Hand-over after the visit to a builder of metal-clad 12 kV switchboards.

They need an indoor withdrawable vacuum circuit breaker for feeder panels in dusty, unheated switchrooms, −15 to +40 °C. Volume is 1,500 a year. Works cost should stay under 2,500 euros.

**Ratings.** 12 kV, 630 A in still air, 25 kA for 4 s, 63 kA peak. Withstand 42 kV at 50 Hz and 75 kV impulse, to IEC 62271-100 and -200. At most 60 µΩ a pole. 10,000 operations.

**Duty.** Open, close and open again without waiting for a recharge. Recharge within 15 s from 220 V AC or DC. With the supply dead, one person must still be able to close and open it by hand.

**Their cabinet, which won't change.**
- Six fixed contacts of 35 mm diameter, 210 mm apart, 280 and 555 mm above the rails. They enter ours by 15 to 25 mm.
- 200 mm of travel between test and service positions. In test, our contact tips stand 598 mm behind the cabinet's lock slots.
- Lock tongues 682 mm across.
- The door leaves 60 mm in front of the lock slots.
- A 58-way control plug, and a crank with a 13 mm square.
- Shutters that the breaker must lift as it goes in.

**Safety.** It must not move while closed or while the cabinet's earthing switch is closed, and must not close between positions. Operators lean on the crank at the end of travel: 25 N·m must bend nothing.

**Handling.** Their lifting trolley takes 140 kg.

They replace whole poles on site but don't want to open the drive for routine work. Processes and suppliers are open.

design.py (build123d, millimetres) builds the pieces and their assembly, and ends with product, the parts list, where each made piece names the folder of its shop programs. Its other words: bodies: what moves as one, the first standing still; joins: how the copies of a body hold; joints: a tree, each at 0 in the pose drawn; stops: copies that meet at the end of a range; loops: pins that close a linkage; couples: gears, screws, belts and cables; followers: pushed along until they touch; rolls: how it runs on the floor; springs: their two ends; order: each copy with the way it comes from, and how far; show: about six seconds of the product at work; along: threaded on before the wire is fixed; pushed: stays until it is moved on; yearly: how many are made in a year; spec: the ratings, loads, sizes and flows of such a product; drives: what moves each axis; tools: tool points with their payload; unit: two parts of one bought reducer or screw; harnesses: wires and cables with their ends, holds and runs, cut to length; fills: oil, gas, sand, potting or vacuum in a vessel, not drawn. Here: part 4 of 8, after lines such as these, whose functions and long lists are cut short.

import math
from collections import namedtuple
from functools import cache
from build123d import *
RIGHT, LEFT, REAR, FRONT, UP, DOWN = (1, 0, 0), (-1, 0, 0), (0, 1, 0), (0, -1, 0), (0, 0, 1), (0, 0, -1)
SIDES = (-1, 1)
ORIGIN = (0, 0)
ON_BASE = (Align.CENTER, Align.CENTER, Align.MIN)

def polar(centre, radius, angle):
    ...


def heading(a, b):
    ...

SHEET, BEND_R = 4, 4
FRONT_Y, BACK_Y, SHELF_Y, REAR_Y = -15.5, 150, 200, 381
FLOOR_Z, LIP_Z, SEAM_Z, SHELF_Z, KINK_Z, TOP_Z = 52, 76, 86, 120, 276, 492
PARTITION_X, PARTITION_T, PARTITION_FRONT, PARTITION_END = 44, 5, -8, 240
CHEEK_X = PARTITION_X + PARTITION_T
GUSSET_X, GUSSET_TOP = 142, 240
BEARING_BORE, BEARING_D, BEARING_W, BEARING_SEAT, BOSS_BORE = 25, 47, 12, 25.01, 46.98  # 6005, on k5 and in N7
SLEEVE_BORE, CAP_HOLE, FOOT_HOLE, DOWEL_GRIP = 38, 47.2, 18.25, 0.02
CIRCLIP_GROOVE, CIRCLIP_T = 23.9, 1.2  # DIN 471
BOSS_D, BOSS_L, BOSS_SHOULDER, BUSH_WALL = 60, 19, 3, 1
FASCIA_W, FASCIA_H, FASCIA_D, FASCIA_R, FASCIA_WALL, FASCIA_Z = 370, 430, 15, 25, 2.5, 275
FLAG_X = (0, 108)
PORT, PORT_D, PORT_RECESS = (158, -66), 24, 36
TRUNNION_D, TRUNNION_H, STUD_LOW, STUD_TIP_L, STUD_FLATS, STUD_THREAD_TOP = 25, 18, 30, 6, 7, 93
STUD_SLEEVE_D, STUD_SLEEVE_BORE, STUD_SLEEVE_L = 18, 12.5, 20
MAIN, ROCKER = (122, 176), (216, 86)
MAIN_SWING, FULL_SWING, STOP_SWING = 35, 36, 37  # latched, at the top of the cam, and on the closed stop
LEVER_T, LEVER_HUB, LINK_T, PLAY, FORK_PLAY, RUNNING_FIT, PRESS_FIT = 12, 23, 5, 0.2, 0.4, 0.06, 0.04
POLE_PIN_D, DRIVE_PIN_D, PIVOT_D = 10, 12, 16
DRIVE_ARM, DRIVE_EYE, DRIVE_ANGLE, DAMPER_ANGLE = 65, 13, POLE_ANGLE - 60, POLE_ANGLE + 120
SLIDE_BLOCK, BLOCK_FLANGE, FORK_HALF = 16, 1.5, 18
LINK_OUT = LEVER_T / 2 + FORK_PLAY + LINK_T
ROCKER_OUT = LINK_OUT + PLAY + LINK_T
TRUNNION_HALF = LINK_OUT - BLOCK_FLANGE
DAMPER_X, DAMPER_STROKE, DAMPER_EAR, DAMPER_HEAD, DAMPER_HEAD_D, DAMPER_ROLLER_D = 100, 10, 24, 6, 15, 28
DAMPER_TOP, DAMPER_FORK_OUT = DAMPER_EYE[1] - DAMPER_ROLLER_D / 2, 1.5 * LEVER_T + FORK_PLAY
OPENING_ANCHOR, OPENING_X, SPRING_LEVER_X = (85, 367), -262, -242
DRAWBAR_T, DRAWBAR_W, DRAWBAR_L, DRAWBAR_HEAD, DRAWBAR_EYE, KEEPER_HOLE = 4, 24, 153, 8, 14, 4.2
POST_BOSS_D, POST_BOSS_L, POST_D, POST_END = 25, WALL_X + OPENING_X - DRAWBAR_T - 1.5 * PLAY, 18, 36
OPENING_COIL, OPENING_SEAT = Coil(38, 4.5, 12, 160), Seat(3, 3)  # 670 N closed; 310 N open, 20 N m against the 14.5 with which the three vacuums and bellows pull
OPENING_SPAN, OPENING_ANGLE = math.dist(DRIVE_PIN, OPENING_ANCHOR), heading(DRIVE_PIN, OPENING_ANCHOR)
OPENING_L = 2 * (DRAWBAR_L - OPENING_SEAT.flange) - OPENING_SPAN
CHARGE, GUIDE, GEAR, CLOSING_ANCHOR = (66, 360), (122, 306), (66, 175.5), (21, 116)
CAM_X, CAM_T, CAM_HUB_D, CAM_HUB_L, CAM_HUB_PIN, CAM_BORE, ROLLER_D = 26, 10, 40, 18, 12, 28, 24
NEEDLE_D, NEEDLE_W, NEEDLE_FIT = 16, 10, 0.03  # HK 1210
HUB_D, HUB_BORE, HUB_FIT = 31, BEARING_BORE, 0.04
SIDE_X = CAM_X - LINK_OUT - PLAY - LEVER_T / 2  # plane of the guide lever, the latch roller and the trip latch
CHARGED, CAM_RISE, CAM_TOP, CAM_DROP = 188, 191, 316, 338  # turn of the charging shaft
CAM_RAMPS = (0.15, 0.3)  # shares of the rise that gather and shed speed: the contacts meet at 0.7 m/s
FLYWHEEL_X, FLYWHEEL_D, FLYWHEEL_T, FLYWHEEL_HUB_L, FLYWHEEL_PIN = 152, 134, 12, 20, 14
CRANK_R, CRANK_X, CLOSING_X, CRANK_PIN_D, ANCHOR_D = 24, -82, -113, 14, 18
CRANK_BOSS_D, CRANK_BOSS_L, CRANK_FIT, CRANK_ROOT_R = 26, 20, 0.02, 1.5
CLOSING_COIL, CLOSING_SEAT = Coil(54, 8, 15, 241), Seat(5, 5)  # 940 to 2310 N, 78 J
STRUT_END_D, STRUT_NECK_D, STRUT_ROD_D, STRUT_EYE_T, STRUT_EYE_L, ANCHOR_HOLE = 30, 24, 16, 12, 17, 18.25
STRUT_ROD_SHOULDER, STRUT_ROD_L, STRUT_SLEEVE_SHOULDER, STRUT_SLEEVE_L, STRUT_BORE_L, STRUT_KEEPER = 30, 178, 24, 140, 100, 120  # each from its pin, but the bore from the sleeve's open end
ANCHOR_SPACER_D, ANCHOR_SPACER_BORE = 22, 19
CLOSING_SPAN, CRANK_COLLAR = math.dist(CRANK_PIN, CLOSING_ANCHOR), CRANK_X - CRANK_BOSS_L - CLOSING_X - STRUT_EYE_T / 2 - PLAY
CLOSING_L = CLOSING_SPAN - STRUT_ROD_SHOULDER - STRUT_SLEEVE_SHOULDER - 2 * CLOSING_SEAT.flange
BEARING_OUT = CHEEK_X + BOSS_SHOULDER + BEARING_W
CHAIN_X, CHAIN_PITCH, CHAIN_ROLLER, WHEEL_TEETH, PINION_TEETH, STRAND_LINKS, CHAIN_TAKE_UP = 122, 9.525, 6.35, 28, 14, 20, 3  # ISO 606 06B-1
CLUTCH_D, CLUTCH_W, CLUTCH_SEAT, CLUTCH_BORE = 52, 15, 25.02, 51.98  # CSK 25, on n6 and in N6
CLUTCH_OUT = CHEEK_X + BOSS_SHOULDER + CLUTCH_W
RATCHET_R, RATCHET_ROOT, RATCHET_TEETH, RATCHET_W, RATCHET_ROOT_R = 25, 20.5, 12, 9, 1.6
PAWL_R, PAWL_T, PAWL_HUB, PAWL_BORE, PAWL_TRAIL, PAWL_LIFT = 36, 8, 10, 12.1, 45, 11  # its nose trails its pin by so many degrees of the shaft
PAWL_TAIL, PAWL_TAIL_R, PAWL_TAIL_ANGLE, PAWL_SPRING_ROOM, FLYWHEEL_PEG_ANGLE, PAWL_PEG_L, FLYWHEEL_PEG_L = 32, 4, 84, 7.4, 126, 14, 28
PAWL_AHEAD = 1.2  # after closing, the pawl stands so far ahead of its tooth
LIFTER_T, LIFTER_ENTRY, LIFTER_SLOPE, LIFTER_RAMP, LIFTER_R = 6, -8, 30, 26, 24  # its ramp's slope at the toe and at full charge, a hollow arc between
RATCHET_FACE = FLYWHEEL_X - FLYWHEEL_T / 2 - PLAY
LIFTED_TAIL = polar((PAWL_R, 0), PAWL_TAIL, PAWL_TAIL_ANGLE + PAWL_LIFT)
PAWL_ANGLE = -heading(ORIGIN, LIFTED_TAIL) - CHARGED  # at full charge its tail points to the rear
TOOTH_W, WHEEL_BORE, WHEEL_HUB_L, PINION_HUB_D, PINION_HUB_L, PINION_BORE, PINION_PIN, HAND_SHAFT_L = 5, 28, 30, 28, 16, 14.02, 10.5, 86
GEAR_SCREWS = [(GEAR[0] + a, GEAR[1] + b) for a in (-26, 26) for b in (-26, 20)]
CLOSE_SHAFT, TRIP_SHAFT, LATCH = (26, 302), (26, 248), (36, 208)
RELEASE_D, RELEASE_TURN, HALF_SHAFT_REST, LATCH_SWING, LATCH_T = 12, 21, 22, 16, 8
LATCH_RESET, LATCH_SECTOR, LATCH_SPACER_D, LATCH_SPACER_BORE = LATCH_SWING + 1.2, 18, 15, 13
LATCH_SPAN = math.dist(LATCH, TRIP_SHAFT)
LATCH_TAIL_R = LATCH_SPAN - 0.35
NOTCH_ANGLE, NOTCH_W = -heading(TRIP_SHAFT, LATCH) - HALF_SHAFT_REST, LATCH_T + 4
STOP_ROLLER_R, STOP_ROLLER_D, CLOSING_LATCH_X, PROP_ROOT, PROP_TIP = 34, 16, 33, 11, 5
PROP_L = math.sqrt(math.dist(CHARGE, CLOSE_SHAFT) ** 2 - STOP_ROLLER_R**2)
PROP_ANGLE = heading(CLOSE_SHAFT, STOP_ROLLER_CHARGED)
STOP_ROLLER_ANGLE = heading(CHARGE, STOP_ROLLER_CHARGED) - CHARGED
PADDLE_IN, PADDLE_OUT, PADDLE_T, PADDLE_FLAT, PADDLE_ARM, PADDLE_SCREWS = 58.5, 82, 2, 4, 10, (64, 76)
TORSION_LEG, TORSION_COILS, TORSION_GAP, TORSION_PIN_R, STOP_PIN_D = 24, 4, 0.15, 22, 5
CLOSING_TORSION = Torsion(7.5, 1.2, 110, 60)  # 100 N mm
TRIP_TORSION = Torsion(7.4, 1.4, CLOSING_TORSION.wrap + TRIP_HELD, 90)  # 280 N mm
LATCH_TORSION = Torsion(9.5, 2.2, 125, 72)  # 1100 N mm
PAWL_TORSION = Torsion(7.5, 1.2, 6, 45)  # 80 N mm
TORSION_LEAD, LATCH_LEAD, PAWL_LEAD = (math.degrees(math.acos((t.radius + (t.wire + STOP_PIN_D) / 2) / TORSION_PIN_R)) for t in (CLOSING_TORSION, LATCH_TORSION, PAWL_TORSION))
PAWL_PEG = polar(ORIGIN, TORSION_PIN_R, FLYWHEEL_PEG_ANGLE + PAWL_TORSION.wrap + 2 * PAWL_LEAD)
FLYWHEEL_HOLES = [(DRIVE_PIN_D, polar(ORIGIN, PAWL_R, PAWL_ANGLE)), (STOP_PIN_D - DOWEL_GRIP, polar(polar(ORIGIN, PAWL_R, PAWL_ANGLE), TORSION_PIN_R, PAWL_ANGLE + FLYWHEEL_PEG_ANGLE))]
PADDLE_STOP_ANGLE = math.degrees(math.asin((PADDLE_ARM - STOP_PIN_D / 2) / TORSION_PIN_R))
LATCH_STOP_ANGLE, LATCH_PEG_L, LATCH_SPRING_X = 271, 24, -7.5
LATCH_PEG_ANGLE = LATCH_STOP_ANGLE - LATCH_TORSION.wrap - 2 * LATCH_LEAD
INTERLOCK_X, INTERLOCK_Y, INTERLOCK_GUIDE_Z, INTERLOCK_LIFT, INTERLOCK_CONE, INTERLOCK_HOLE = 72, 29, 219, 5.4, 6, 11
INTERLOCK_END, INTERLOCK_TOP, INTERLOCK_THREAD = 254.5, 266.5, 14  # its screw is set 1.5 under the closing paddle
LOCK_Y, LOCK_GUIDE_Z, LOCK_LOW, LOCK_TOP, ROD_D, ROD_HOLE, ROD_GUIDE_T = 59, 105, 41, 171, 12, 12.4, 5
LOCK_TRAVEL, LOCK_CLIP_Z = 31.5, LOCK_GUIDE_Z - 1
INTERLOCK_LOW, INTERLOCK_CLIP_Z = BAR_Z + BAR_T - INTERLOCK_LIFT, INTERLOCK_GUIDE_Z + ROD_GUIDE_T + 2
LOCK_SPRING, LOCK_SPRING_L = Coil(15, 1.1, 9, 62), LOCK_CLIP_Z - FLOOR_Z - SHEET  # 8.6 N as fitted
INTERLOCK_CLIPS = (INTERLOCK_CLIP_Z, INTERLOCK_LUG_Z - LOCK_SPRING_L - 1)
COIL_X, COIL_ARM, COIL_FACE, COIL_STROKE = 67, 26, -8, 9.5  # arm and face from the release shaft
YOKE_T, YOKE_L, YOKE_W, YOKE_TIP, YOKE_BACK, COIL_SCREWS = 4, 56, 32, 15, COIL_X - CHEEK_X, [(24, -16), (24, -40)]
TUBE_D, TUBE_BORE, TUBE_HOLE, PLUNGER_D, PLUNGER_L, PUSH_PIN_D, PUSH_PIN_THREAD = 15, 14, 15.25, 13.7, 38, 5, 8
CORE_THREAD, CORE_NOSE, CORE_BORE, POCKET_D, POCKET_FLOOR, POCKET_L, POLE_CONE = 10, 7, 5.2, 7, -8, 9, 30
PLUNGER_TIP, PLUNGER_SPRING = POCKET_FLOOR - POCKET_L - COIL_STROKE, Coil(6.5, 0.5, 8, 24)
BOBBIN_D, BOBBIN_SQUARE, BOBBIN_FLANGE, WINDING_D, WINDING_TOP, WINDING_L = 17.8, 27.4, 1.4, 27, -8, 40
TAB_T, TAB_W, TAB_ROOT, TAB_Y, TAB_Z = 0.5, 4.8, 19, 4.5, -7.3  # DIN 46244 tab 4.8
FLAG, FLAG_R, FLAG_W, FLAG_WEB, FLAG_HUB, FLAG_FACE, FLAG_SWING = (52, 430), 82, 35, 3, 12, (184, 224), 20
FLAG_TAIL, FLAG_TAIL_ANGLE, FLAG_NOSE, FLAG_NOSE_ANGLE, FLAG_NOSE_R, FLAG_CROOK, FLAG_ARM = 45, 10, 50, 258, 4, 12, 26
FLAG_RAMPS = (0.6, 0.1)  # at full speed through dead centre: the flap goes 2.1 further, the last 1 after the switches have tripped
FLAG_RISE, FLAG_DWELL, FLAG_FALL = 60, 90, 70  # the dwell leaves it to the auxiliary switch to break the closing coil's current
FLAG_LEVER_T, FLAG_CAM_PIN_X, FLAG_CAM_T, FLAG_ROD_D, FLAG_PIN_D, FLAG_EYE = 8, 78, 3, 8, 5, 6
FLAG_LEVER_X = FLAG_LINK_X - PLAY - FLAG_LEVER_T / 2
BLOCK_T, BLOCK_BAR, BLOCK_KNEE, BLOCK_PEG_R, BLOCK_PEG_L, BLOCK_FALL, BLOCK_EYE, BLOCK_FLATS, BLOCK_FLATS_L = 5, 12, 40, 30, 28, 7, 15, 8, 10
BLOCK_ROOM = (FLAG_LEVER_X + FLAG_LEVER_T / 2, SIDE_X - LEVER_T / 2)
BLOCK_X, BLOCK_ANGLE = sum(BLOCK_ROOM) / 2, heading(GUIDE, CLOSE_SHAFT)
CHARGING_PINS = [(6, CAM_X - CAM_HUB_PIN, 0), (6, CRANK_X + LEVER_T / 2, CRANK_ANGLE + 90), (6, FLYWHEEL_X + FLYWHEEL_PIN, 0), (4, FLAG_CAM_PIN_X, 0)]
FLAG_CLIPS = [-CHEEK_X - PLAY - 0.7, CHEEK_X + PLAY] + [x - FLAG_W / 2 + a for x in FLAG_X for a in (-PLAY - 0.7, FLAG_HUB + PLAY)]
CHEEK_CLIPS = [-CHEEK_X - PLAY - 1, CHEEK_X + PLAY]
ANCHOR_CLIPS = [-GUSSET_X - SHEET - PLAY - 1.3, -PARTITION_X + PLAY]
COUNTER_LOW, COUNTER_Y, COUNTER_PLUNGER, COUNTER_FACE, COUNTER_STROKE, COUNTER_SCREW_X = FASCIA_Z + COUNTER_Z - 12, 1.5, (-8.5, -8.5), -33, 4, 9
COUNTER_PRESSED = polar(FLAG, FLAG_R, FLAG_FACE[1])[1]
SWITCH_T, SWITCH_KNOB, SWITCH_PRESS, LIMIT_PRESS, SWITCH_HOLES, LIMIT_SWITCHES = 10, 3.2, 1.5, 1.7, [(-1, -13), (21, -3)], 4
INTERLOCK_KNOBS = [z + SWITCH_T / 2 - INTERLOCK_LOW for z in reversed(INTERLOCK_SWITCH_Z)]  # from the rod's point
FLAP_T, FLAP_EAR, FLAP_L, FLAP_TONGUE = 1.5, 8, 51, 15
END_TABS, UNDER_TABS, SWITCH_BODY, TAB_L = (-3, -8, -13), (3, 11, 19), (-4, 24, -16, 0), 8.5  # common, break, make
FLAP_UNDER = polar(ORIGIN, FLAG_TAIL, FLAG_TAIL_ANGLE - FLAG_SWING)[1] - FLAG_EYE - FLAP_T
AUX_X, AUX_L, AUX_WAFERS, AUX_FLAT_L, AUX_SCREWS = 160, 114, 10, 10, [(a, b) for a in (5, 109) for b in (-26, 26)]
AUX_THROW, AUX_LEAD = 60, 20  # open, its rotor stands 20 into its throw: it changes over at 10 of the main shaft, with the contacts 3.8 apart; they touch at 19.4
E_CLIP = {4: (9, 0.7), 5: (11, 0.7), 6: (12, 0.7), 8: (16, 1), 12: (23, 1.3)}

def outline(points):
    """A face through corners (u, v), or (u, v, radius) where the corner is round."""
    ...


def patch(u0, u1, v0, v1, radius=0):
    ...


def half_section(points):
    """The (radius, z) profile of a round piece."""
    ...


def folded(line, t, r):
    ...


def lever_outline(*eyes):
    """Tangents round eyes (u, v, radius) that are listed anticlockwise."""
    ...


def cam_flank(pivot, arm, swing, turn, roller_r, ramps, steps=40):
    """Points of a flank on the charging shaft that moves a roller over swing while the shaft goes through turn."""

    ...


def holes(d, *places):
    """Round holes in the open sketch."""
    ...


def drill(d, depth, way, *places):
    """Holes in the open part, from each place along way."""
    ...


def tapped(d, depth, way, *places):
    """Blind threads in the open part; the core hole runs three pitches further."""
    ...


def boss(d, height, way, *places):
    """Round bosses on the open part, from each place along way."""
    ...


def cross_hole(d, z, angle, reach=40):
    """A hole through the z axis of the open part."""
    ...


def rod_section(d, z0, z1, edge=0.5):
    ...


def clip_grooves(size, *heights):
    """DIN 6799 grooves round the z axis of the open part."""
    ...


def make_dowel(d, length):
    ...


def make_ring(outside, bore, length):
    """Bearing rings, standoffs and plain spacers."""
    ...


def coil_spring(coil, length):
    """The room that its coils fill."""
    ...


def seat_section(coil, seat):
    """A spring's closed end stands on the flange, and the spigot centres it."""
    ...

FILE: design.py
@cache
def make_stud_sleeve():
    """Brings the stud's nut out from between the rocker plates: with the breaker open, two spanners work under the floor."""
    return make_ring(STUD_SLEEVE_D, STUD_SLEEVE_BORE, STUD_SLEEVE_L)


def make_trunnion():
    with BuildPart() as block:
        revolve(rod_section(TRUNNION_D, -TRUNNION_HALF, TRUNNION_HALF), Axis.Z)
        revolve(rod_section(POLE_PIN_D - RUNNING_FIT, -ROCKER_OUT, ROCKER_OUT), Axis.Z)
        with Locations(*[(0, s * (TRUNNION_H / 2 + 5), 0) for s in SIDES]):
            Box(30, 10, 30, mode=Mode.SUBTRACT)
        cross_hole(12, 0, 90)  # M12
    return block.part


@cache
def make_slide_block():
    """Turns on a trunnion's pin and lies flat in the rocker's slot: 20 and 17 MPa under the contact force. Its flange keeps it inside the plate."""
    side = SLIDE_BLOCK - RUNNING_FIT
    with BuildPart() as block:
        with BuildSketch():
            RectangleRounded(side, side, 1)
        extrude(amount=LINK_T)
        with BuildSketch():
            RectangleRounded(side, SLIDE_BLOCK + 4, 1)
        extrude(amount=-BLOCK_FLANGE)
        Hole(POLE_PIN_D / 2)
    return block.part


@cache
def clevis_pin(d, grip, clip, fit=RUNNING_FIT):
    """From under its head."""
    with BuildPart() as pin:
        revolve(rod_section(d - fit, -1, grip + PLAY + E_CLIP[clip][1] + 2.2), Axis.Z)
        revolve(rod_section(d + 4, -2.5, 0, 0.3), Axis.Z)
        clip_grooves(clip, grip + PLAY)
    return pin.part


def make_lever_pin():
    return clevis_pin(POLE_PIN_D, 2 * LINK_OUT, 8)


def make_rocker_pin():
    return clevis_pin(POLE_PIN_D, 2 * ROCKER_OUT, 8)


def make_roller_pin():
    return clevis_pin(DRIVE_PIN_D, 2 * LINK_OUT + 2 * PLAY + LEVER_T, 8, NEEDLE_FIT)


def make_flag_pin():
    return clevis_pin(FLAG_PIN_D, 2 * FLAG_WEB + PLAY, 4)


def make_flag_lever_pin():
    return clevis_pin(FLAG_PIN_D, FLAG_WEB + PLAY + FLAG_LEVER_T, 4)


@cache
def roller(d, bore):
    with BuildPart() as ring:
        revolve(rod_section(d, -LEVER_T / 2, LEVER_T / 2), Axis.Z)
        Hole(bore / 2)
    return ring.part


def make_roller():
    """On needles, so that the freed trip latch is thrown out however long it has stood."""
    return roller(ROLLER_D, NEEDLE_D)


def make_hook_pin():
    """Pressed into its lever; from the lever's face. The lower drawbar hangs on it."""
    clip = SPRING_LEVER_X - LEVER_T / 2 - OPENING_X + PLAY / 2
    with BuildPart() as pin:
        revolve(rod_section(DRIVE_PIN_D + PRESS_FIT, -LEVER_T, 1), Axis.Z)
        revolve(rod_section(POST_D, 0, clip - DRAWBAR_T - 2 * PLAY), Axis.Z)
        revolve(rod_section(DRAWBAR_EYE - RUNNING_FIT, 1, clip + 3.5), Axis.Z)
        clip_grooves(12, clip)
    return pin.part


def make_hook_post():
    """From the wall. The upper drawbar hangs on its neck."""
    with BuildPart() as post:
        revolve(rod_section(DRAWBAR_EYE - RUNNING_FIT, POST_BOSS_L, POST_END, 0.2), Axis.Z)
        revolve(rod_section(POST_D, POST_BOSS_L + DRAWBAR_T + 2 * PLAY, POST_END), Axis.Z)
        drill(8.4, POST_END, UP, (0, 0, 0))
    return post.part


def make_opening_spring():
    """Squeezed between the heads of two drawbars, it pulls their eyes together, and still does if a coil breaks: 750 MPa when closed."""
    return coil_spring(OPENING_COIL, OPENING_L)


def make_opening_seat():
    """Welded under the head of one drawbar; the other slides through it."""
    with BuildPart() as seat:
        revolve(seat_section(OPENING_COIL, OPENING_SEAT), Axis.Z)
        with BuildSketch():
            RectangleRounded(2 * DRAWBAR_T + 3 * PLAY, DRAWBAR_W + 2 * PLAY, 0.5)
        extrude(amount=sum(OPENING_SEAT), mode=Mode.SUBTRACT)
    return seat.part


def make_drawbar():
    """From its eye. A keeper pin through both bars holds the spring at its length while it is fitted, and is then drawn."""
    half, head = DRAWBAR_W / 2, OPENING_COIL.outside / 2 - 1
    side = [(-half, half, half), (DRAWBAR_L, half), (DRAWBAR_L, head), (DRAWBAR_L + DRAWBAR_HEAD, head, 3)]
    with BuildPart() as bar:
        with BuildSketch():
            add(outline(side + [(u, -v, *radius) for u, v, *radius in reversed(side)]))
            holes(DRAWBAR_EYE, ORIGIN)
            holes(KEEPER_HOLE, (OPENING_SPAN / 2, 0))
        extrude(amount=DRAWBAR_T)
    return bar.part


def make_damper():
    """Oil damper; its bottomed rod is the open stop."""
    high = DAMPER_TOP - DAMPER_HEAD - FLOOR_Z - SHEET
    with BuildPart() as damper:
        with BuildSketch():
            SlotOverall(2 * DAMPER_EAR + 18, 32)
            holes(6.6, *[(s * DAMPER_EAR, 0) for s in SIDES])
        extrude(amount=6)
        revolve(rod_section(30, 0, high, 1.5), Axis.Z)
        drill(12.1, 42, DOWN, (0, 0, high))
    return damper.part


def make_damper_rod():
    with BuildPart() as rod:
        revolve(rod_section(12, -DAMPER_HEAD - 40, -1), Axis.Z)
        revolve(rod_section(DAMPER_HEAD_D, -DAMPER_HEAD, 0, 0.3), Axis.Z)
    return rod.part


def make_damper_roller():
    """Between two short levers, it rolls on the damper's flat head: 800 MPa along a line, under 2.7 kN."""
    return roller(DAMPER_ROLLER_D, POLE_PIN_D)


def make_damper_pin():
    return clevis_pin(POLE_PIN_D, 2 * DAMPER_FORK_OUT, 8)


def make_lock_pin():
    """The main shaft keeps it in the left guide bar until the contacts stand 3 apart. Its clip seats the spring and stops under the guide."""
    with BuildPart() as pin:
        revolve(rod_section(ROD_D, 0, LOCK_TOP - LOCK_LOW, 1), Axis.Z)
        clip_grooves(8, LOCK_CLIP_Z - LOCK_LOW)
    return pin.part


def make_lock_spring():
    return coil_spring(LOCK_SPRING, LOCK_SPRING_L)

def make_interlock_rod():
    """Between positions the right guide bar lifts it against its spring: the flanks of its two waists work the interlock switches, and then its screw stands behind the closing paddle."""
    r, length, waist = ROD_D / 2, INTERLOCK_END - INTERLOCK_LOW, ROD_D / 2 - SWITCH_PRESS
    waists = [p for z in INTERLOCK_KNOBS for p in ((r, z - 0.8 - SWITCH_PRESS), (waist, z - 0.8), (waist, z + 2.2), (r, z + 2.2 + SWITCH_PRESS))]
    with BuildPart() as rod:
        revolve(half_section([(0, 0), (1, 0), (r, INTERLOCK_CONE), *waists, (r, length - 0.5), (r - 0.5, length), (0, length)]), Axis.Z)
        clip_grooves(8, *[z - INTERLOCK_LOW for z in INTERLOCK_CLIPS])
        tapped(6, INTERLOCK_THREAD, DOWN, (0, 0, length))
    return rod.part


# ======== Spring mechanism; shafts and cams are drawn as they stand, z being the product's x


def make_charging_shaft():
    """Thickest under the cam, with a shoulder for each bearing; only the two seats are tight, and the bearings slide over both ends."""
    shoulder, end, clip = CHEEK_X + BOSS_SHOULDER, FLYWHEEL_X + FLYWHEEL_HUB_L, RATCHET_FACE - WHEEL_HUB_L - PLAY
    with BuildPart() as shaft:
        revolve(rod_section(HUB_BORE - HUB_FIT, CRANK_X, end, 1), Axis.Z)
        boss(BEARING_SEAT, BEARING_OUT, DOWN, (0, 0, 0))
        boss(CLUTCH_SEAT, CLUTCH_OUT, UP, (0, 0, 0))
        revolve(rod_section(CAM_BORE - HUB_FIT, -shoulder, shoulder), Axis.Z)
        revolve(Plane.XZ * patch(CIRCLIP_GROOVE / 2, 13, clip - CIRCLIP_T - 0.1, clip), Axis.Z, mode=Mode.SUBTRACT)
        for d, z, angle in CHARGING_PINS:
            cross_hole(d - DOWEL_GRIP, z, angle)
    return shaft.part


def make_closing_cam():
    rise = cam_flank(GUIDE, DRIVE_ARM, (DRIVE_ANGLE, DRIVE_ANGLE + FULL_SWING), (CAM_RISE, CAM_TOP), ROLLER_D / 2 + PLAY, CAM_RAMPS)
    base, top = math.hypot(*rise[0]), math.hypot(*rise[-1])
    dwell = heading(ORIGIN, rise[-1])
    tip = dwell - (CAM_DROP - CAM_TOP)
    with BuildPart() as cam:
        with BuildSketch():
            with BuildLine():
                Spline(*rise)
                ThreePointArc(rise[-1], polar(ORIGIN, top, (dwell + tip) / 2), polar(ORIGIN, top, tip))
                Line(polar(ORIGIN, top, tip), polar(ORIGIN, base, tip - 4))
                ThreePointArc(polar(ORIGIN, base, tip - 4), polar(ORIGIN, base, tip - 100), rise[0])
            make_face()
            fillet(vertices().sort_by_distance(polar(ORIGIN, base, tip - 4))[0], 6)
            holes(6, polar(ORIGIN, STOP_ROLLER_R, STOP_ROLLER_ANGLE))
        extrude(amount=CAM_T / 2, both=True)
        revolve(half_section([(0, -CAM_HUB_L), (CAM_HUB_D / 2, -CAM_HUB_L), (CAM_HUB_D / 2, -CAM_T / 2, 0.5), (CAM_HUB_D / 2 + 1, -CAM_T / 2), (0, 0)]), Axis.Z)
        Hole(CAM_BORE / 2)
        cross_hole(6, -CAM_HUB_PIN, 0)
    return cam.part


def make_flywheel():
    """Carries the drive pawl, and slows the closing stroke, so that the contacts meet softly and the trip latch is home before the cam runs clear."""
    with BuildPart() as wheel:
        revolve(rod_section(FLYWHEEL_D, -FLYWHEEL_T / 2, FLYWHEEL_T / 2), Axis.Z)
        revolve(rod_section(CAM_HUB_D, 0, FLYWHEEL_HUB_L), Axis.Z)
        Hole(HUB_BORE / 2)
        cross_hole(6, FLYWHEEL_PIN, 0)
        for d, place in FLYWHEEL_HOLES:
            drill(d, FLYWHEEL_T, UP, (*place, -FLYWHEEL_T / 2))
    return wheel.part


def make_stop_roller():
    with BuildPart() as roller:
        revolve(half_section([(0, -16), (3, -16), (3, 0), (6, 0), (6, 0.6), (STOP_ROLLER_D / 2, 0.6), (STOP_ROLLER_D / 2, 11.6), (6, 11.6), (6, 12), (0, 12)]), Axis.Z)
    return roller.part


def crank_blank():
    """The investment casting, without its machining stock."""
    with BuildPart() as blank:
        with BuildSketch():
            add(lever_outline((0, 0, 20), (CRANK_R, 0, 15)))
        extrude(amount=LEVER_T)
        boss(HUB_D, -CRANK_X - BEARING_OUT, UP, (0, 0, 0))
        fillet(edges(Select.LAST).group_by(Axis.Z)[0], CRANK_ROOT_R)
        boss(CRANK_BOSS_D, CRANK_BOSS_L, DOWN, (CRANK_R, 0, 0))
        fillet(edges(Select.LAST).group_by(Axis.Z)[-1], CRANK_ROOT_R)
    return blank.part


def make_crank():
    """Its boss carries the pin out to the spring's eye: 32 MPa at the mouth of the seat."""
    blank = crank_blank()
    with BuildPart() as crank:
        add(blank)
        Hole(HUB_BORE / 2)
        drill(CRANK_PIN_D, LEVER_T + CRANK_BOSS_L, DOWN, (CRANK_R, 0, LEVER_T))
        cross_hole(6, LEVER_T / 2, 90)
        drill(4, 40, FRONT, (CRANK_R, 20, LEVER_T / 2))
    return crank.part


def make_crank_pin():
    """From the face of the crank's boss."""
    with BuildPart() as pin:
        revolve(rod_section(CRANK_PIN_D + CRANK_FIT, -LEVER_T - CRANK_BOSS_L, 1), Axis.Z)
        revolve(rod_section(20, 0, CRANK_COLLAR), Axis.Z)
        revolve(rod_section(CRANK_PIN_D - RUNNING_FIT, CRANK_COLLAR - 1, CRANK_COLLAR + STRUT_EYE_T + 5), Axis.Z)
        clip_grooves(12, CRANK_COLLAR + STRUT_EYE_T + 2 * PLAY)
        cross_hole(4, -LEVER_T / 2 - CRANK_BOSS_L, 90)
    return pin.part


def make_anchor_pin():
    with BuildPart() as pin:
        revolve(rod_section(ANCHOR_D, ANCHOR_CLIPS[0] - 3, ANCHOR_CLIPS[1] + 4.3), Axis.Z)
        clip_grooves(12, *ANCHOR_CLIPS)
    return pin.part


def make_closing_spring():
    """It pushes the crank pin away from the anchor pin, on a rod that slides in a sleeve: 670 MPa when charged."""
    return coil_spring(CLOSING_COIL, CLOSING_L)


def make_closing_seat():
    with BuildPart() as seat:
        revolve(seat_section(CLOSING_COIL, CLOSING_SEAT), Axis.Z)
        Hole(STRUT_NECK_D / 2)
    return seat.part


def make_strut_sleeve():
    """From the anchor pin. A keeper pin through sleeve and rod holds the spring at its length while it is fitted, and is then drawn."""
    floor = STRUT_SLEEVE_L - STRUT_BORE_L
    with BuildPart() as sleeve:
        revolve(rod_section(STRUT_END_D, -STRUT_END_D / 2, STRUT_SLEEVE_SHOULDER), Axis.Z)
        revolve(rod_section(STRUT_NECK_D - RUNNING_FIT, 0, STRUT_SLEEVE_L, 1), Axis.Z)
        drill(STRUT_ROD_D, STRUT_BORE_L, UP, (0, 0, floor))
        cross_hole(ANCHOR_HOLE, 0, 0)
        for z in (floor + KEEPER_HOLE, STRUT_KEEPER):  # the lower one vents the bore
            cross_hole(KEEPER_HOLE, z, 90)
    return sleeve.part


def make_strut_rod():
    """From the crank pin."""
    r = STRUT_END_D / 2
    with BuildPart() as rod:
        revolve(rod_section(STRUT_END_D, -r, STRUT_ROD_SHOULDER), Axis.Z)
        revolve(rod_section(STRUT_NECK_D - RUNNING_FIT, 0, STRUT_ROD_SHOULDER + sum(CLOSING_SEAT)), Axis.Z)
        revolve(rod_section(STRUT_ROD_D - RUNNING_FIT, 0, STRUT_ROD_L, 1), Axis.Z)
        with Locations(*[(s * (STRUT_EYE_T + r) / 2, 0, -r) for s in SIDES]):
            Box(r, STRUT_END_D, r + STRUT_EYE_L, align=ON_BASE, mode=Mode.SUBTRACT)
        cross_hole(CRANK_PIN_D + 2 * BUSH_WALL, 0, 0)
        cross_hole(KEEPER_HOLE, CLOSING_SPAN - STRUT_KEEPER, 90)
    return rod.part


def make_left_anchor_spacer():
    return make_ring(ANCHOR_SPACER_D, ANCHOR_SPACER_BORE, GUSSET_X + CLOSING_X - STRUT_END_D / 2 - 2 * PLAY)


def make_right_anchor_spacer():
    return make_ring(ANCHOR_SPACER_D, ANCHOR_SPACER_BORE, -CHEEK_X - CLOSING_X - STRUT_END_D / 2 - 2 * PLAY)


def pitch_radius(teeth):
    return CHAIN_PITCH / 2 / math.sin(math.pi / teeth)


def sprocket_outline(teeth):
    r, seat = pitch_radius(teeth), CHAIN_ROLLER / 2 + 0.08
    with BuildSketch() as plate:
        Circle(r + 2.4)
        with PolarLocations(r, teeth, 90):
            add(lever_outline((0, 0, seat), (4, 0, seat + 1.6)), mode=Mode.SUBTRACT)
    return plate.sketch


def ratchet_corners():
    """Tip and root of each tooth; its radial face looks forward."""
    return [polar(ORIGIN, r, PAWL_ANGLE - PAWL_TRAIL + k * 360 / RATCHET_TEETH) for k in range(RATCHET_TEETH) for r in (RATCHET_R, RATCHET_ROOT)]


def make_chain_wheel():
    """Runs free on the charging shaft; its ratchet pushes the drive pawl."""
    teeth, face = sprocket_outline(WHEEL_TEETH), RATCHET_FACE - CHAIN_X
    ratchet = outline([(*p, RATCHET_ROOT_R) if k % 2 else p for k, p in enumerate(ratchet_corners())])
    with BuildPart() as wheel:
        extrude(teeth, TOOTH_W / 2, both=True)
        boss(2 * RATCHET_R + 1, WHEEL_HUB_L - RATCHET_W, UP, (0, 0, face - WHEEL_HUB_L))
        extrude(Plane.XY.offset(face) * ratchet, -RATCHET_W)
        Hole(WHEEL_BORE / 2)
    return wheel.part


def make_drive_pawl():
    """From its pin, x away from the shaft. Its nose lies in the ratchet, and its tail runs ahead to meet the lifter."""
    axis = (-PAWL_R, 0)
    flank = PAWL_AHEAD - PAWL_TRAIL
    nose = [polar(axis, RATCHET_R, 360 / RATCHET_TEETH - PAWL_TRAIL), (*polar(axis, RATCHET_ROOT + 0.1, flank), 1.8)]
    with BuildPart() as pawl:
        with BuildSketch():
            add(outline([(-6, 0), *nose, (*polar(axis, PAWL_R + 6, flank), 5), (PAWL_PEG[0] + 7, PAWL_PEG[1] - 3, 5), (PAWL_HUB - 1, 0)]))
            add(lever_outline((0, 0, PAWL_HUB), (*polar(ORIGIN, PAWL_TAIL, PAWL_TAIL_ANGLE), PAWL_TAIL_R)))
            holes(PAWL_BORE, ORIGIN)
            holes(STOP_PIN_D, PAWL_PEG)
        extrude(amount=-PAWL_T)
    return pawl.part


def make_pawl_pin():
    """From under its head; pressed into the flywheel."""
    with BuildPart() as pin:
        revolve(rod_section(DRIVE_PIN_D + PRESS_FIT, -1, PAWL_SPRING_ROOM + PAWL_T + PLAY + FLYWHEEL_T), Axis.Z)
        revolve(rod_section(DRIVE_PIN_D + 5, -1.5, 0, 0.3), Axis.Z)
    return pin.part


def make_pawl_lifter():
    """From the charging shaft's axis. Its ramp takes the pawl out of the ratchet 5 degrees after dead centre, so that neither motor nor hand can press the cam onto the closing latch. It starts gently, so that the pawl doesn't wedge while the ratchet still pushes it."""
    touch, wall = polar((math.hypot(*LIFTED_TAIL), 0), PAWL_TAIL_R, LIFTER_SLOPE), BACK_Y - SHEET - CHARGE[0]
    hollow, crest = (polar(touch, run, 90 + LIFTER_SLOPE) for run in (-LIFTER_R * math.tan(math.radians(LIFTER_SLOPE - LIFTER_ENTRY) / 2), 2))
    toe, heel = polar(hollow, -LIFTER_RAMP, 90 + LIFTER_ENTRY), polar(crest, 10, 90 - LIFTER_SLOPE)
    with BuildPart() as lifter:
        extrude(outline([(wall, toe[1]), (wall, heel[1]), (*heel, 3), (*crest, 3), (*hollow, LIFTER_R), (*toe, 3)]), LIFTER_T)
    return lifter.part


def make_motor_sprocket():
    teeth = sprocket_outline(PINION_TEETH)
    with BuildPart() as sprocket:
        extrude(teeth, TOOTH_W / 2, both=True)
        boss(PINION_HUB_D, PINION_HUB_L, DOWN, (0, 0, 0))
        Hole(PINION_BORE / 2)
        cross_hole(5, -PINION_PIN, 0)
    return sprocket.part


def make_chain():
    """From the charging shaft's axis."""
    small = (GEAR[0] - CHARGE[0], GEAR[1] - CHARGE[1])
    over = [polar(ORIGIN, pitch_radius(WHEEL_TEETH), k * 360 / WHEEL_TEETH) for k in range(WHEEL_TEETH // 2 + 1)]
    under = [polar(small, pitch_radius(PINION_TEETH), 270 + k * 360 / PINION_TEETH) for k in range(-3, 4)]

    def strand(a, b):
        return [polar(a, math.dist(a, b) * k / STRAND_LINKS, heading(a, b)) for k in range(1, STRAND_LINKS)]

    pins = over + strand(over[-1], under[0]) + under + strand(under[-1], over[0])
    links = [lever_outline((*a, 4.1), (*b, 4.1)) for a, b in zip(pins, pins[1:] + pins[:1])]
    with BuildPart() as chain:
        with Locations(*pins):
            Cylinder(CHAIN_ROLLER / 2, 5.8)
        for z, plates in ((2.9, links[::2]), (-4.1, links[::2]), (4.1, links[1::2]), (-5.3, links[1::2])):
            extrude([Pos(0, 0, z) * plate for plate in plates], 1.2, dir=UP, clean=False)
    return chain.part


def hand_shaft_place():
    """The hand input, from the gearmotor's output on its mounting face."""
    return FASCIA_Z + PORT[1] - GEAR[1], PORT[0] - GUSSET_X - SHEET


def make_gearmotor():
    """From its output, on the mounting face."""
    front = -58
    with BuildPart() as motor:
        extrude(patch(front, 34, -35, 56, 8), 47)
        with Locations((-18, 24, 47)):
            Cylinder(31, 76, align=ON_BASE)
            Cylinder(27, 86, align=ON_BASE)
        boss(22, 16, LEFT, (front, *hand_shaft_place()))
        drill(14.1, HAND_SHAFT_L, RIGHT, (front - 16, *hand_shaft_place()))
        drill(54, 12.2, UP, (0, 0, 5.9))
        drill(14.1, 30, UP, (0, 0, 0))
        drill(6, 14, UP, *[(y - GEAR[0], z - GEAR[1], 0) for y, z in GEAR_SCREWS])
    return motor.part


def make_gearmotor_shaft():
    pin = CHAIN_X - PINION_PIN - GUSSET_X - SHEET
    with BuildPart() as shaft:
        revolve(rod_section(14, pin - 6, 30), Axis.Z)
        revolve(rod_section(52.6, 6, 18), Axis.Z)  # worm wheel
        cross_hole(5 - DOWEL_GRIP, pin, 0)
    return shaft.part


def make_hand_shaft():
    """From the gearbox's nose; the charging handle takes its hexagon."""
    with BuildPart() as shaft:
        revolve(rod_section(14, -HAND_SHAFT_L, 6), Axis.Z)
        with BuildSketch():
            RegularPolygon(6, 6, major_radius=False)
        extrude(amount=22)
    return shaft.part


def make_guide_shaft():
    """Its flat end, set ahead of the levers' pins, turns the auxiliary switch."""
    with BuildPart() as shaft:
        revolve(rod_section(RELEASE_D - RUNNING_FIT, CHEEK_CLIPS[0] - 3, AUX_X - 2), Axis.Z)
        clip_grooves(8, *CHEEK_CLIPS)
        for x in (SIDE_X, FLAG_LEVER_X):
            cross_hole(4 - DOWEL_GRIP, x, 90 - AUX_LEAD)
        extrude(Plane.XY.offset(AUX_X - 2) * patch(PADDLE_FLAT, 7, -7, 7), -AUX_FLAT_L, mode=Mode.SUBTRACT)
    return shaft.part


def pinned_lever(arm, eye, pin, t):
    with BuildPart() as lever:
        with BuildSketch():
            add(lever_outline((0, 0, 12), (arm, 0, eye)))
            holes(RELEASE_D, ORIGIN)
            holes(pin, (arm, 0))
        extrude(amount=t / 2, both=True)
        cross_hole(4, 0, 90)
    return lever.part


def make_guide_lever():
    blank = pinned_lever(DRIVE_ARM, 11, 12 + 2 * BUSH_WALL, LEVER_T)
    with BuildPart() as lever:
        add(blank)
        drill(STOP_PIN_D - DOWEL_GRIP, LEVER_T, UP, (BLOCK_PEG_R, 0, -LEVER_T / 2))
    return lever.part


def make_flag_lever():
    return pinned_lever(FLAG_ARM, 7, 5, FLAG_LEVER_T)


def release_shaft():
    with BuildPart() as shaft:
        revolve(rod_section(RELEASE_D - RUNNING_FIT, CHEEK_CLIPS[0] - 3, PADDLE_OUT), Axis.Z)
        clip_grooves(8, *CHEEK_CLIPS)
        extrude(Plane.XY.offset(PADDLE_IN - 0.5) * patch(-7, -PADDLE_FLAT, -7, 7), 30, mode=Mode.SUBTRACT)
        for z in PADDLE_SCREWS:
            cross_hole(4, z, 0)
    return shaft.part


def make_closing_shaft():
    blank = release_shaft()
    with BuildPart() as shaft:
        add(blank)
        cross_hole(4 - DOWEL_GRIP, CLOSING_LATCH_X + LATCH_T / 2, PROP_ANGLE + 90)
        with Locations((0, 0, BLOCK_X)), PolarLocations(BLOCK_FLATS / 2 + 2, 2, BLOCK_ANGLE):  # flats for the closing block
            Box(4, RELEASE_D, BLOCK_FLATS_L, mode=Mode.SUBTRACT)
    return shaft.part


def make_closing_block():
    """Loose on the guide shaft. Unless the open breaker's peg holds it up, its keyhole falls over the closing shaft's flats like a spanner."""
    reach, half, slot = math.dist(GUIDE, CLOSE_SHAFT), BLOCK_BAR / 2, BLOCK_FLATS + 0.3
    bend = polar(ORIGIN, BLOCK_KNEE, DRIVE_ANGLE - math.degrees(math.asin((half + STOP_PIN_D / 2) / BLOCK_PEG_R)))
    eye, jaw = (polar(ORIGIN, reach, BLOCK_ANGLE - fall) for fall in (0, BLOCK_FALL))
    with BuildPart() as block:
        with BuildSketch():
            Circle(12)
            add(lever_outline((0, 0, half), (*bend, half)))
            add(lever_outline((*bend, half), (*jaw, half)))
            add(lever_outline((*eye, 13), (*jaw, 13)))
            holes(RELEASE_D + 2 * BUSH_WALL, ORIGIN)
            holes(BLOCK_EYE, eye)
            with Locations(jaw):
                RectangleRounded(slot, RELEASE_D, 0.5, rotation=BLOCK_ANGLE - BLOCK_FALL, mode=Mode.SUBTRACT)
        extrude(amount=BLOCK_T / 2, both=True)
    return block.part


def make_block_spacer():
    return make_ring(LATCH_SPACER_D, LATCH_SPACER_BORE, BLOCK_ROOM[1] - BLOCK_X - BLOCK_T / 2 - 2 * PLAY)


def make_trip_half_shaft():
    """Turned by its paddle, it lets the trip latch's tail through the notch."""
    blank = release_shaft()
    with BuildPart() as shaft:
        add(blank)
        notch = Pos(0, 0, -SIDE_X) * Rot(0, 0, NOTCH_ANGLE) * patch(0, 7, -7, 7)
        extrude(notch, NOTCH_W / 2, both=True, mode=Mode.SUBTRACT)
    return shaft.part


def make_closing_latch():
    """A prop under the cam's stop roller; its tip is an arc about its own axis."""
    reach = PROP_L - STOP_ROLLER_D / 2 - 0.05
    with BuildPart() as latch:
        with BuildSketch():
            add(outline([(0, -PROP_ROOT), (reach + 1, -PROP_TIP), (reach + 1, PROP_TIP), (0, PROP_ROOT)]))
            Circle(reach, mode=Mode.INTERSECT)
            Circle(12)
            holes(RELEASE_D, ORIGIN)
        extrude(amount=LATCH_T / 2, both=True)
        cross_hole(4, 0, 90)
    return latch.part


def latch_toe():
    """Both ends of the face that props the latch roller."""

    def swung_out(p):
        return polar(ORIGIN, math.dist(LATCH, p), heading(LATCH, p) - LATCH_SWING)

    closed = polar(MAIN, DRIVE_ARM, DRIVE_ANGLE + MAIN_SWING)
    push = heading(closed, LATCH) + 8  # the roller's push passes the pivot, and throws the freed latch out
    touch = polar(closed, ROLLER_D / 2, push)
    return swung_out(polar(touch, 3, push - 90)), swung_out(polar(touch, 8, push + 90))


def make_trip_latch():
    """Swung aside, its tail's arc holds the half-shaft turned. Swung in, its toe props the latch roller, and the half-shaft snaps back behind the tail."""
    toe, heel = latch_toe()
    tail = heading(LATCH, TRIP_SHAFT) + math.degrees(math.asin(RELEASE_D / 2 / LATCH_SPAN)) - LATCH_SWING
    edges_of_tail = (tail, tail + LATCH_SECTOR)
    shoulders = [polar(ORIGIN, LATCH_SPAN - 4, a) for a in edges_of_tail]
    peg = polar(ORIGIN, TORSION_PIN_R, LATCH_PEG_ANGLE)
    with BuildPart() as latch:
        with BuildSketch():
            add(outline([ORIGIN, *[polar(ORIGIN, 2 * LATCH_SPAN, a) for a in edges_of_tail]]))
            Circle(LATCH_TAIL_R, mode=Mode.INTERSECT)
            add(outline([toe, (15, -8), (*polar(peg, 9, -25), 4), (*polar(peg, 9, 70), 4), (1, 13, 4), *shoulders, (-11, 16, 20), (-16, -24, 6), heel]))
            holes(2 * DRIVE_ARM + ROLLER_D + 0.2, (MAIN[0] - LATCH[0], MAIN[1] - LATCH[1]))  # the roller's way
            holes(RELEASE_D + 2 * BUSH_WALL, ORIGIN)
            holes(STOP_PIN_D, peg)
            add(lever_outline(*[(*polar(ORIGIN, TORSION_PIN_R, LATCH_STOP_ANGLE - a), STOP_PIN_D / 2 + 0.4) for a in (1, LATCH_RESET - 1)]), mode=Mode.SUBTRACT)
        extrude(amount=LATCH_T / 2, both=True)
    return latch.part


def make_latch_pivot():
    with BuildPart() as pin:
        revolve(rod_section(RELEASE_D - RUNNING_FIT, CHEEK_CLIPS[0] - 3, 3 - CHEEK_CLIPS[0]), Axis.Z)
        clip_grooves(8, *CHEEK_CLIPS)
    return pin.part


def latch_spacer(side):
    """Places the trip latch; the pivot takes the blow of every closing, and has no groove there."""
    return make_ring(LATCH_SPACER_D, LATCH_SPACER_BORE, PARTITION_X - side * SIDE_X - LATCH_T / 2 - 2 * PLAY)


def make_left_latch_spacer():
    return latch_spacer(-1)


def make_right_latch_spacer():
    return latch_spacer(1)


@cache
def make_paddle():
    """The button presses its leg, the coil its arm."""
    face, top, leg = -PADDLE_FLAT - PADDLE_T, PADDLE_ARM + PADDLE_T, math.radians(PADDLE_STOP_ANGLE + TORSION_LEAD + CLOSING_TORSION.wrap)
    ear = (CLOSING_TORSION.radius + CLOSING_TORSION.wire / 2 + PADDLE_FLAT * math.cos(leg)) / math.sin(leg)
    with BuildPart() as paddle:
        extrude(Plane.XY.offset(PADDLE_IN) * folded([(face, -34), (face, top), (36, top)], PADDLE_T, PADDLE_T), PADDLE_OUT - PADDLE_IN)
        extrude(Plane.XY.offset(PADDLE_IN) * patch(face, -PADDLE_FLAT, -34, ear), -5)  # ear for the spring's leg
        drill(4.5, PADDLE_T, RIGHT, *[(face, 0, z) for z in PADDLE_SCREWS])
    return paddle.part


def torsion_path(torsion):
    """The first leg leaves the coil on +x; the coil rises anticlockwise."""
    pitch = torsion.wire + TORSION_GAP
    coil = Edge.make_helix(pitch, pitch * (TORSION_COILS + torsion.wrap / 360), torsion.radius)
    first, second = (Vector(polar(ORIGIN, TORSION_LEG, 90 + turn)) for turn in (0, torsion.wrap))
    return [Edge.make_line(coil @ 0 - first, coil @ 0), coil, Edge.make_line(coil @ 1, coil @ 1 + second)]


def torsion_spring(torsion):
    first, coil, second = torsion_path(torsion)
    with BuildPart() as spring:
        with BuildSketch(Plane(coil @ 0, z_dir=coil % 0)):
            Circle(torsion.wire / 2)
        sweep(path=coil, is_frenet=True)
        for tip, way in ((first @ 0, first % 0), (second @ 1, -(second % 1))):
            boss(torsion.wire - 0.04, TORSION_LEG + 0.1, way, tip)
    return spring.part


def make_torsion_spring():
    """Returns the closing shaft."""
    return torsion_spring(CLOSING_TORSION)


def make_half_shaft_spring():
    return torsion_spring(TRIP_TORSION)


def make_latch_spring():
    return torsion_spring(LATCH_TORSION)


def make_pawl_spring():
    return torsion_spring(PAWL_TORSION)


# ======== Release solenoids (bought)


def pole_cone(z, r):
    """The point at a radius on a pole's cone, whose small end lies at z."""
    return r, z - (r - POCKET_D / 2) / math.tan(math.radians(POLE_CONE))


@cache
def make_coil_yoke():
    """Leads the flux from the core round to the plunger; its back lies on the partition."""
    line = [(-YOKE_TIP, 0), (YOKE_BACK, 0), (YOKE_BACK, -YOKE_L), (-YOKE_TIP, -YOKE_L)]
    toe, near, far = COIL_SCREWS[0][0] + 7, -2 * YOKE_T - 1, 2 * YOKE_T + 1 - YOKE_L
    with BuildPart() as yoke:
        extrude(Plane.YZ * folded(line, YOKE_T, YOKE_T), YOKE_W / 2, both=True)
        fillet(yoke.edges().filter_by(Axis.Z).group_by(Axis.Y)[0], 8)
        extrude(Plane.XZ.offset(-YOKE_BACK) * outline([(0, near), (toe, near, 4), (toe, far, 4), (0, far)]), YOKE_T)
        drill(4.5, YOKE_T, FRONT, *[(x, YOKE_BACK, z) for x, z in COIL_SCREWS])
        drill(CORE_THREAD + 0.1, YOKE_T, DOWN, (0, 0, 0))
        drill(TUBE_HOLE, YOKE_T, UP, (0, 0, -YOKE_L))
    return yoke.part


@cache
def make_coil_bobbin():
    """Its square flanges keep it from turning in the yoke; a block on the front one carries the two tabs."""
    top, low, half = -YOKE_T - PLAY, YOKE_T + PLAY - YOKE_L, BOBBIN_SQUARE / 2
    with BuildPart() as bobbin:
        boss(BOBBIN_D, top - low, UP, (0, 0, low))
        for z in (WINDING_TOP, WINDING_TOP - WINDING_L - BOBBIN_FLANGE):
            mirror(extrude(Plane.YZ * patch(-half, half, z, z + BOBBIN_FLANGE), half, taper=0.6), Plane.YZ)
        extrude(Plane.YZ * patch(-BOBBIN_D / 2 + 0.5, BOBBIN_D / 2 - 0.5, WINDING_TOP, top), TAB_ROOT, taper=0.6)
        with Locations((0, 0, low)):
            Cone(TUBE_D / 2 + 0.5, TUBE_D / 2 + 0.05, top - low, align=ON_BASE, mode=Mode.SUBTRACT)
        extrude([Plane.XZ.offset(s * TAB_Y) * patch(TAB_ROOT - 4, TAB_ROOT + TAB_L, TAB_Z - TAB_W / 2, TAB_Z + TAB_W / 2, 1) for s in SIDES], TAB_T / 2, both=True)
    return bobbin.part


def make_coil_winding():
    """3350 turns of 0.2 enamelled wire."""
    return make_ring(WINDING_D, BOBBIN_D, WINDING_L)


@cache
def make_coil_core():
    """The fixed pole: it guides the push pin, seats the return spring and ends the stroke."""
    r, stud, bore, throat = TUBE_BORE / 2 - 0.05, CORE_THREAD / 2, CORE_BORE / 2, POCKET_FLOOR - POCKET_L
    rim = pole_cone(throat, r - 0.5)
    inside = [rim, (POCKET_D / 2, throat), (POCKET_D / 2, POCKET_FLOOR), (bore, POCKET_FLOOR), (bore, CORE_NOSE)]
    with BuildPart() as core:
        revolve(half_section(inside + [(stud - 1, CORE_NOSE), (stud, CORE_NOSE - 1), (stud, -YOKE_T), (r, -YOKE_T), (r, rim[1])]), Axis.Z)  # M10
    return core.part


def make_plunger_tube():
    """Keeps the plunger off the yoke's iron."""
    return make_ring(TUBE_D, TUBE_BORE, YOKE_L - YOKE_T)


@cache
def make_plunger():
    r, tail = PLUNGER_D / 2, PLUNGER_TIP - PLUNGER_L
    with BuildPart() as plunger:
        revolve(half_section([(0, tail), (r - 0.5, tail), (r, tail + 0.5), pole_cone(PLUNGER_TIP, r), (POCKET_D / 2, PLUNGER_TIP), (0, PLUNGER_TIP)]), Axis.Z)
        tapped(4, PUSH_PIN_THREAD + 2, DOWN, (0, 0, PLUNGER_TIP))
    return plunger.part


@cache
def make_push_pin():
    """Not magnetic, so that it doesn't bridge the gap."""
    r, tip, end = PUSH_PIN_D / 2, PADDLE_ARM - 0.5 - COIL_FACE, PLUNGER_TIP - PUSH_PIN_THREAD
    stud = [(0, end), (1.5, end), (2, end + 0.5), (2, PLUNGER_TIP - 1.5), (1.5, PLUNGER_TIP - 1.5), (1.5, PLUNGER_TIP)]  # M4
    with BuildPart() as pin:
        revolve(half_section(stud + [(r, PLUNGER_TIP), (r, tip, 2), (0, tip)]), Axis.Z)
        clip_grooves(4, CORE_NOSE)
    return pin.part


def make_plunger_spring():
    return coil_spring(PLUNGER_SPRING, POCKET_FLOOR - PLUNGER_TIP)


# ======== Indicators and switches


@cache
def make_flag():
    """A drum sector behind its window; the tail takes a link or presses the switch flap, the nose rides on a cam, and its arm is crooked to clear the cam's lobe."""
    tail, nose = polar(ORIGIN, FLAG_TAIL, FLAG_TAIL_ANGLE), polar(ORIGIN, FLAG_NOSE, FLAG_NOSE_ANGLE)
    crook = polar(nose, FLAG_CROOK, FLAG_NOSE_ANGLE - 90)
    start, sector = Rot(0, 0, FLAG_FACE[0]), FLAG_FACE[1] - FLAG_FACE[0]
    with BuildPart() as flag:
        with BuildSketch():
            add(lever_outline((0, 0, 10), (*tail, FLAG_EYE)))
            add(lever_outline((0, 0, 10), (*crook, FLAG_NOSE_R)))
            add(lever_outline((*crook, FLAG_NOSE_R), (*nose, FLAG_NOSE_R)))
            fillet(vertices().sort_by_distance(polar(crook, 1.5 * FLAG_NOSE_R, FLAG_NOSE_ANGLE + 130))[0], 2)
            holes(FLAG_PIN_D, tail)
        extrude(amount=FLAG_WEB)
        revolve(start * half_section([(5, 0), (FLAG_R + 0.2, 0), (FLAG_R - 0.2, FLAG_W), (FLAG_R - 2, FLAG_W), (FLAG_R - 2.4, FLAG_WEB / 2, 0.6), (14, FLAG_WEB / 2), (10, FLAG_WEB), (5, FLAG_WEB)]), Axis.Z, sector)
        for angle, s in zip(FLAG_FACE, (1, -1)):  # draft on the drum's ends
            extrude(Rot(0, 0, angle) * (Plane.YZ.offset(FLAG_R) * outline([(0, FLAG_WEB / 2), (s * 0.5, FLAG_W), (-s, FLAG_W)])), 6, both=True, mode=Mode.SUBTRACT)
        Cone(7, 6.7, FLAG_HUB, align=ON_BASE)
        Cone(FLAG_ROD_D / 2 + 0.2, FLAG_ROD_D / 2 + 0.08, FLAG_HUB, align=ON_BASE, mode=Mode.SUBTRACT)
    return flag.part

def make_switch_flap():
    """Hinged on the flag rod, it lies on the limit switches' knobs, and presses all four alike when the charge flag's tail meets its tongue.."""
    t, flag = FLAP_T, FLAG_X[1] - FLAG_W / 2
    left, right = CHEEK_X + 1.2, flag - 1.2
    near, far, root, tip = left + 2 * t, right - 2 * t, FLAP_L - FLAP_TONGUE, flag + FLAG_WEB + 1
    with BuildPart() as flap:
        extrude(Plane.YZ * folded([(FLAP_EAR, left), (FLAP_UNDER, left), (FLAP_UNDER, right), (FLAP_EAR, right)], t, t), FLAP_EAR, both=True)
        fillet(flap.edges().filter_by(Axis.Z).group_by(Axis.Y)[-1], FLAP_EAR - 1)
        with BuildSketch(Plane.XZ.offset(-FLAP_UNDER)):
            add(outline([(FLAP_EAR, near + t), (root, left), (FLAP_L, left, 2), (FLAP_L, tip, 2), (root, tip, 2), (root, far - t, 2), (FLAP_EAR, far - t)]))
        extrude(amount=-t)
        drill(FLAG_ROD_D + PLAY, tip, UP, (0, 0, 0))
    return flap.part


def make_flag_rod():
    with BuildPart() as rod:
        revolve(rod_section(FLAG_ROD_D - RUNNING_FIT, FLAG_CLIPS[0] - 3, FLAG_CLIPS[-1] + 3.7), Axis.Z)
        clip_grooves(6, *FLAG_CLIPS)
    return rod.part


def flag_cam_blank():
    """Lifts the charge flag, and with it trips the limit switches, 3 degrees after the crank has passed dead centre."""
    down, up, face = FLAG_NOSE_ANGLE, FLAG_NOSE_ANGLE - FLAG_SWING, FLAG_X[1] - FLAG_W / 2
    rise = cam_flank(FLAG, FLAG_NOSE, (down, up), (CHARGED - FLAG_RISE, CHARGED), FLAG_NOSE_R, FLAG_RAMPS, 60)
    fall = cam_flank(FLAG, FLAG_NOSE, (up, down), (CHARGED + FLAG_DWELL, CHARGED + FLAG_DWELL + FLAG_FALL), FLAG_NOSE_R, (0.5, 0.5))
    with BuildPart() as cam:
        with BuildSketch(Plane.XY.offset(face)):
            with BuildLine():
                Spline(*rise)
                RadiusArc(rise[-1], fall[0], math.hypot(*fall[0]))
                Spline(*fall)
                ThreePointArc(fall[-1], polar(ORIGIN, math.hypot(*rise[0]), heading(ORIGIN, rise[0]) + 90), rise[0])
            make_face()
        extrude(amount=FLAG_CAM_T)
        with Locations((0, 0, CLUTCH_OUT)):
            Cone(HUB_D / 2, HUB_D / 2 + 0.3, face - CLUTCH_OUT, align=ON_BASE)
            Cone(BEARING_BORE / 2 + 0.05, BEARING_BORE / 2 + 0.35, face + FLAG_CAM_T - CLUTCH_OUT, align=ON_BASE, mode=Mode.SUBTRACT)
    return cam.part


def make_flag_cam():
    blank = flag_cam_blank()
    with BuildPart() as cam:
        add(blank)
        cross_hole(4, FLAG_CAM_PIN_X, 0)
    return cam.part


def make_counter():
    """From its base, between the screws."""
    with BuildPart() as counter:
        extrude(patch(-14, 14, COUNTER_FACE, 7, 2), 24)
        with Locations(*[(x, COUNTER_FACE, 12) for x in (-7, -3.5, 0, 3.5, 7)]):
            Box(2.8, 2, 7, mode=Mode.SUBTRACT)
        drill(8.2, 12, DOWN, (COUNTER_PLUNGER[0], COUNTER_PLUNGER[1] - COUNTER_Y, 24))
        drill(3, 9, UP, *[(s * COUNTER_SCREW_X, 0, 0) for s in SIDES])
    return counter.part


def make_counter_plunger():
    return make_dowel(8, COUNTER_PRESSED - COUNTER_LOW - 13)


@cache
def micro_switch(tabs, turn):
    """From the foot of its knob, on the face that it lies on."""
    with BuildPart() as switch:
        with BuildSketch():
            add(patch(*SWITCH_BODY, 2))
            holes(3.2, *SWITCH_HOLES)
        extrude(amount=SWITCH_T)
        drill(4.1, 7, FRONT, (0, 0, SWITCH_T / 2))
        with Locations(*[Pos(*p, SWITCH_T / 2) * Rot(0, 0, turn) for p in tabs]):
            Box(TAB_L, 0.5, 4.8, align=(Align.MIN, Align.CENTER, Align.CENTER))  # tabs 4.8
    return switch.part
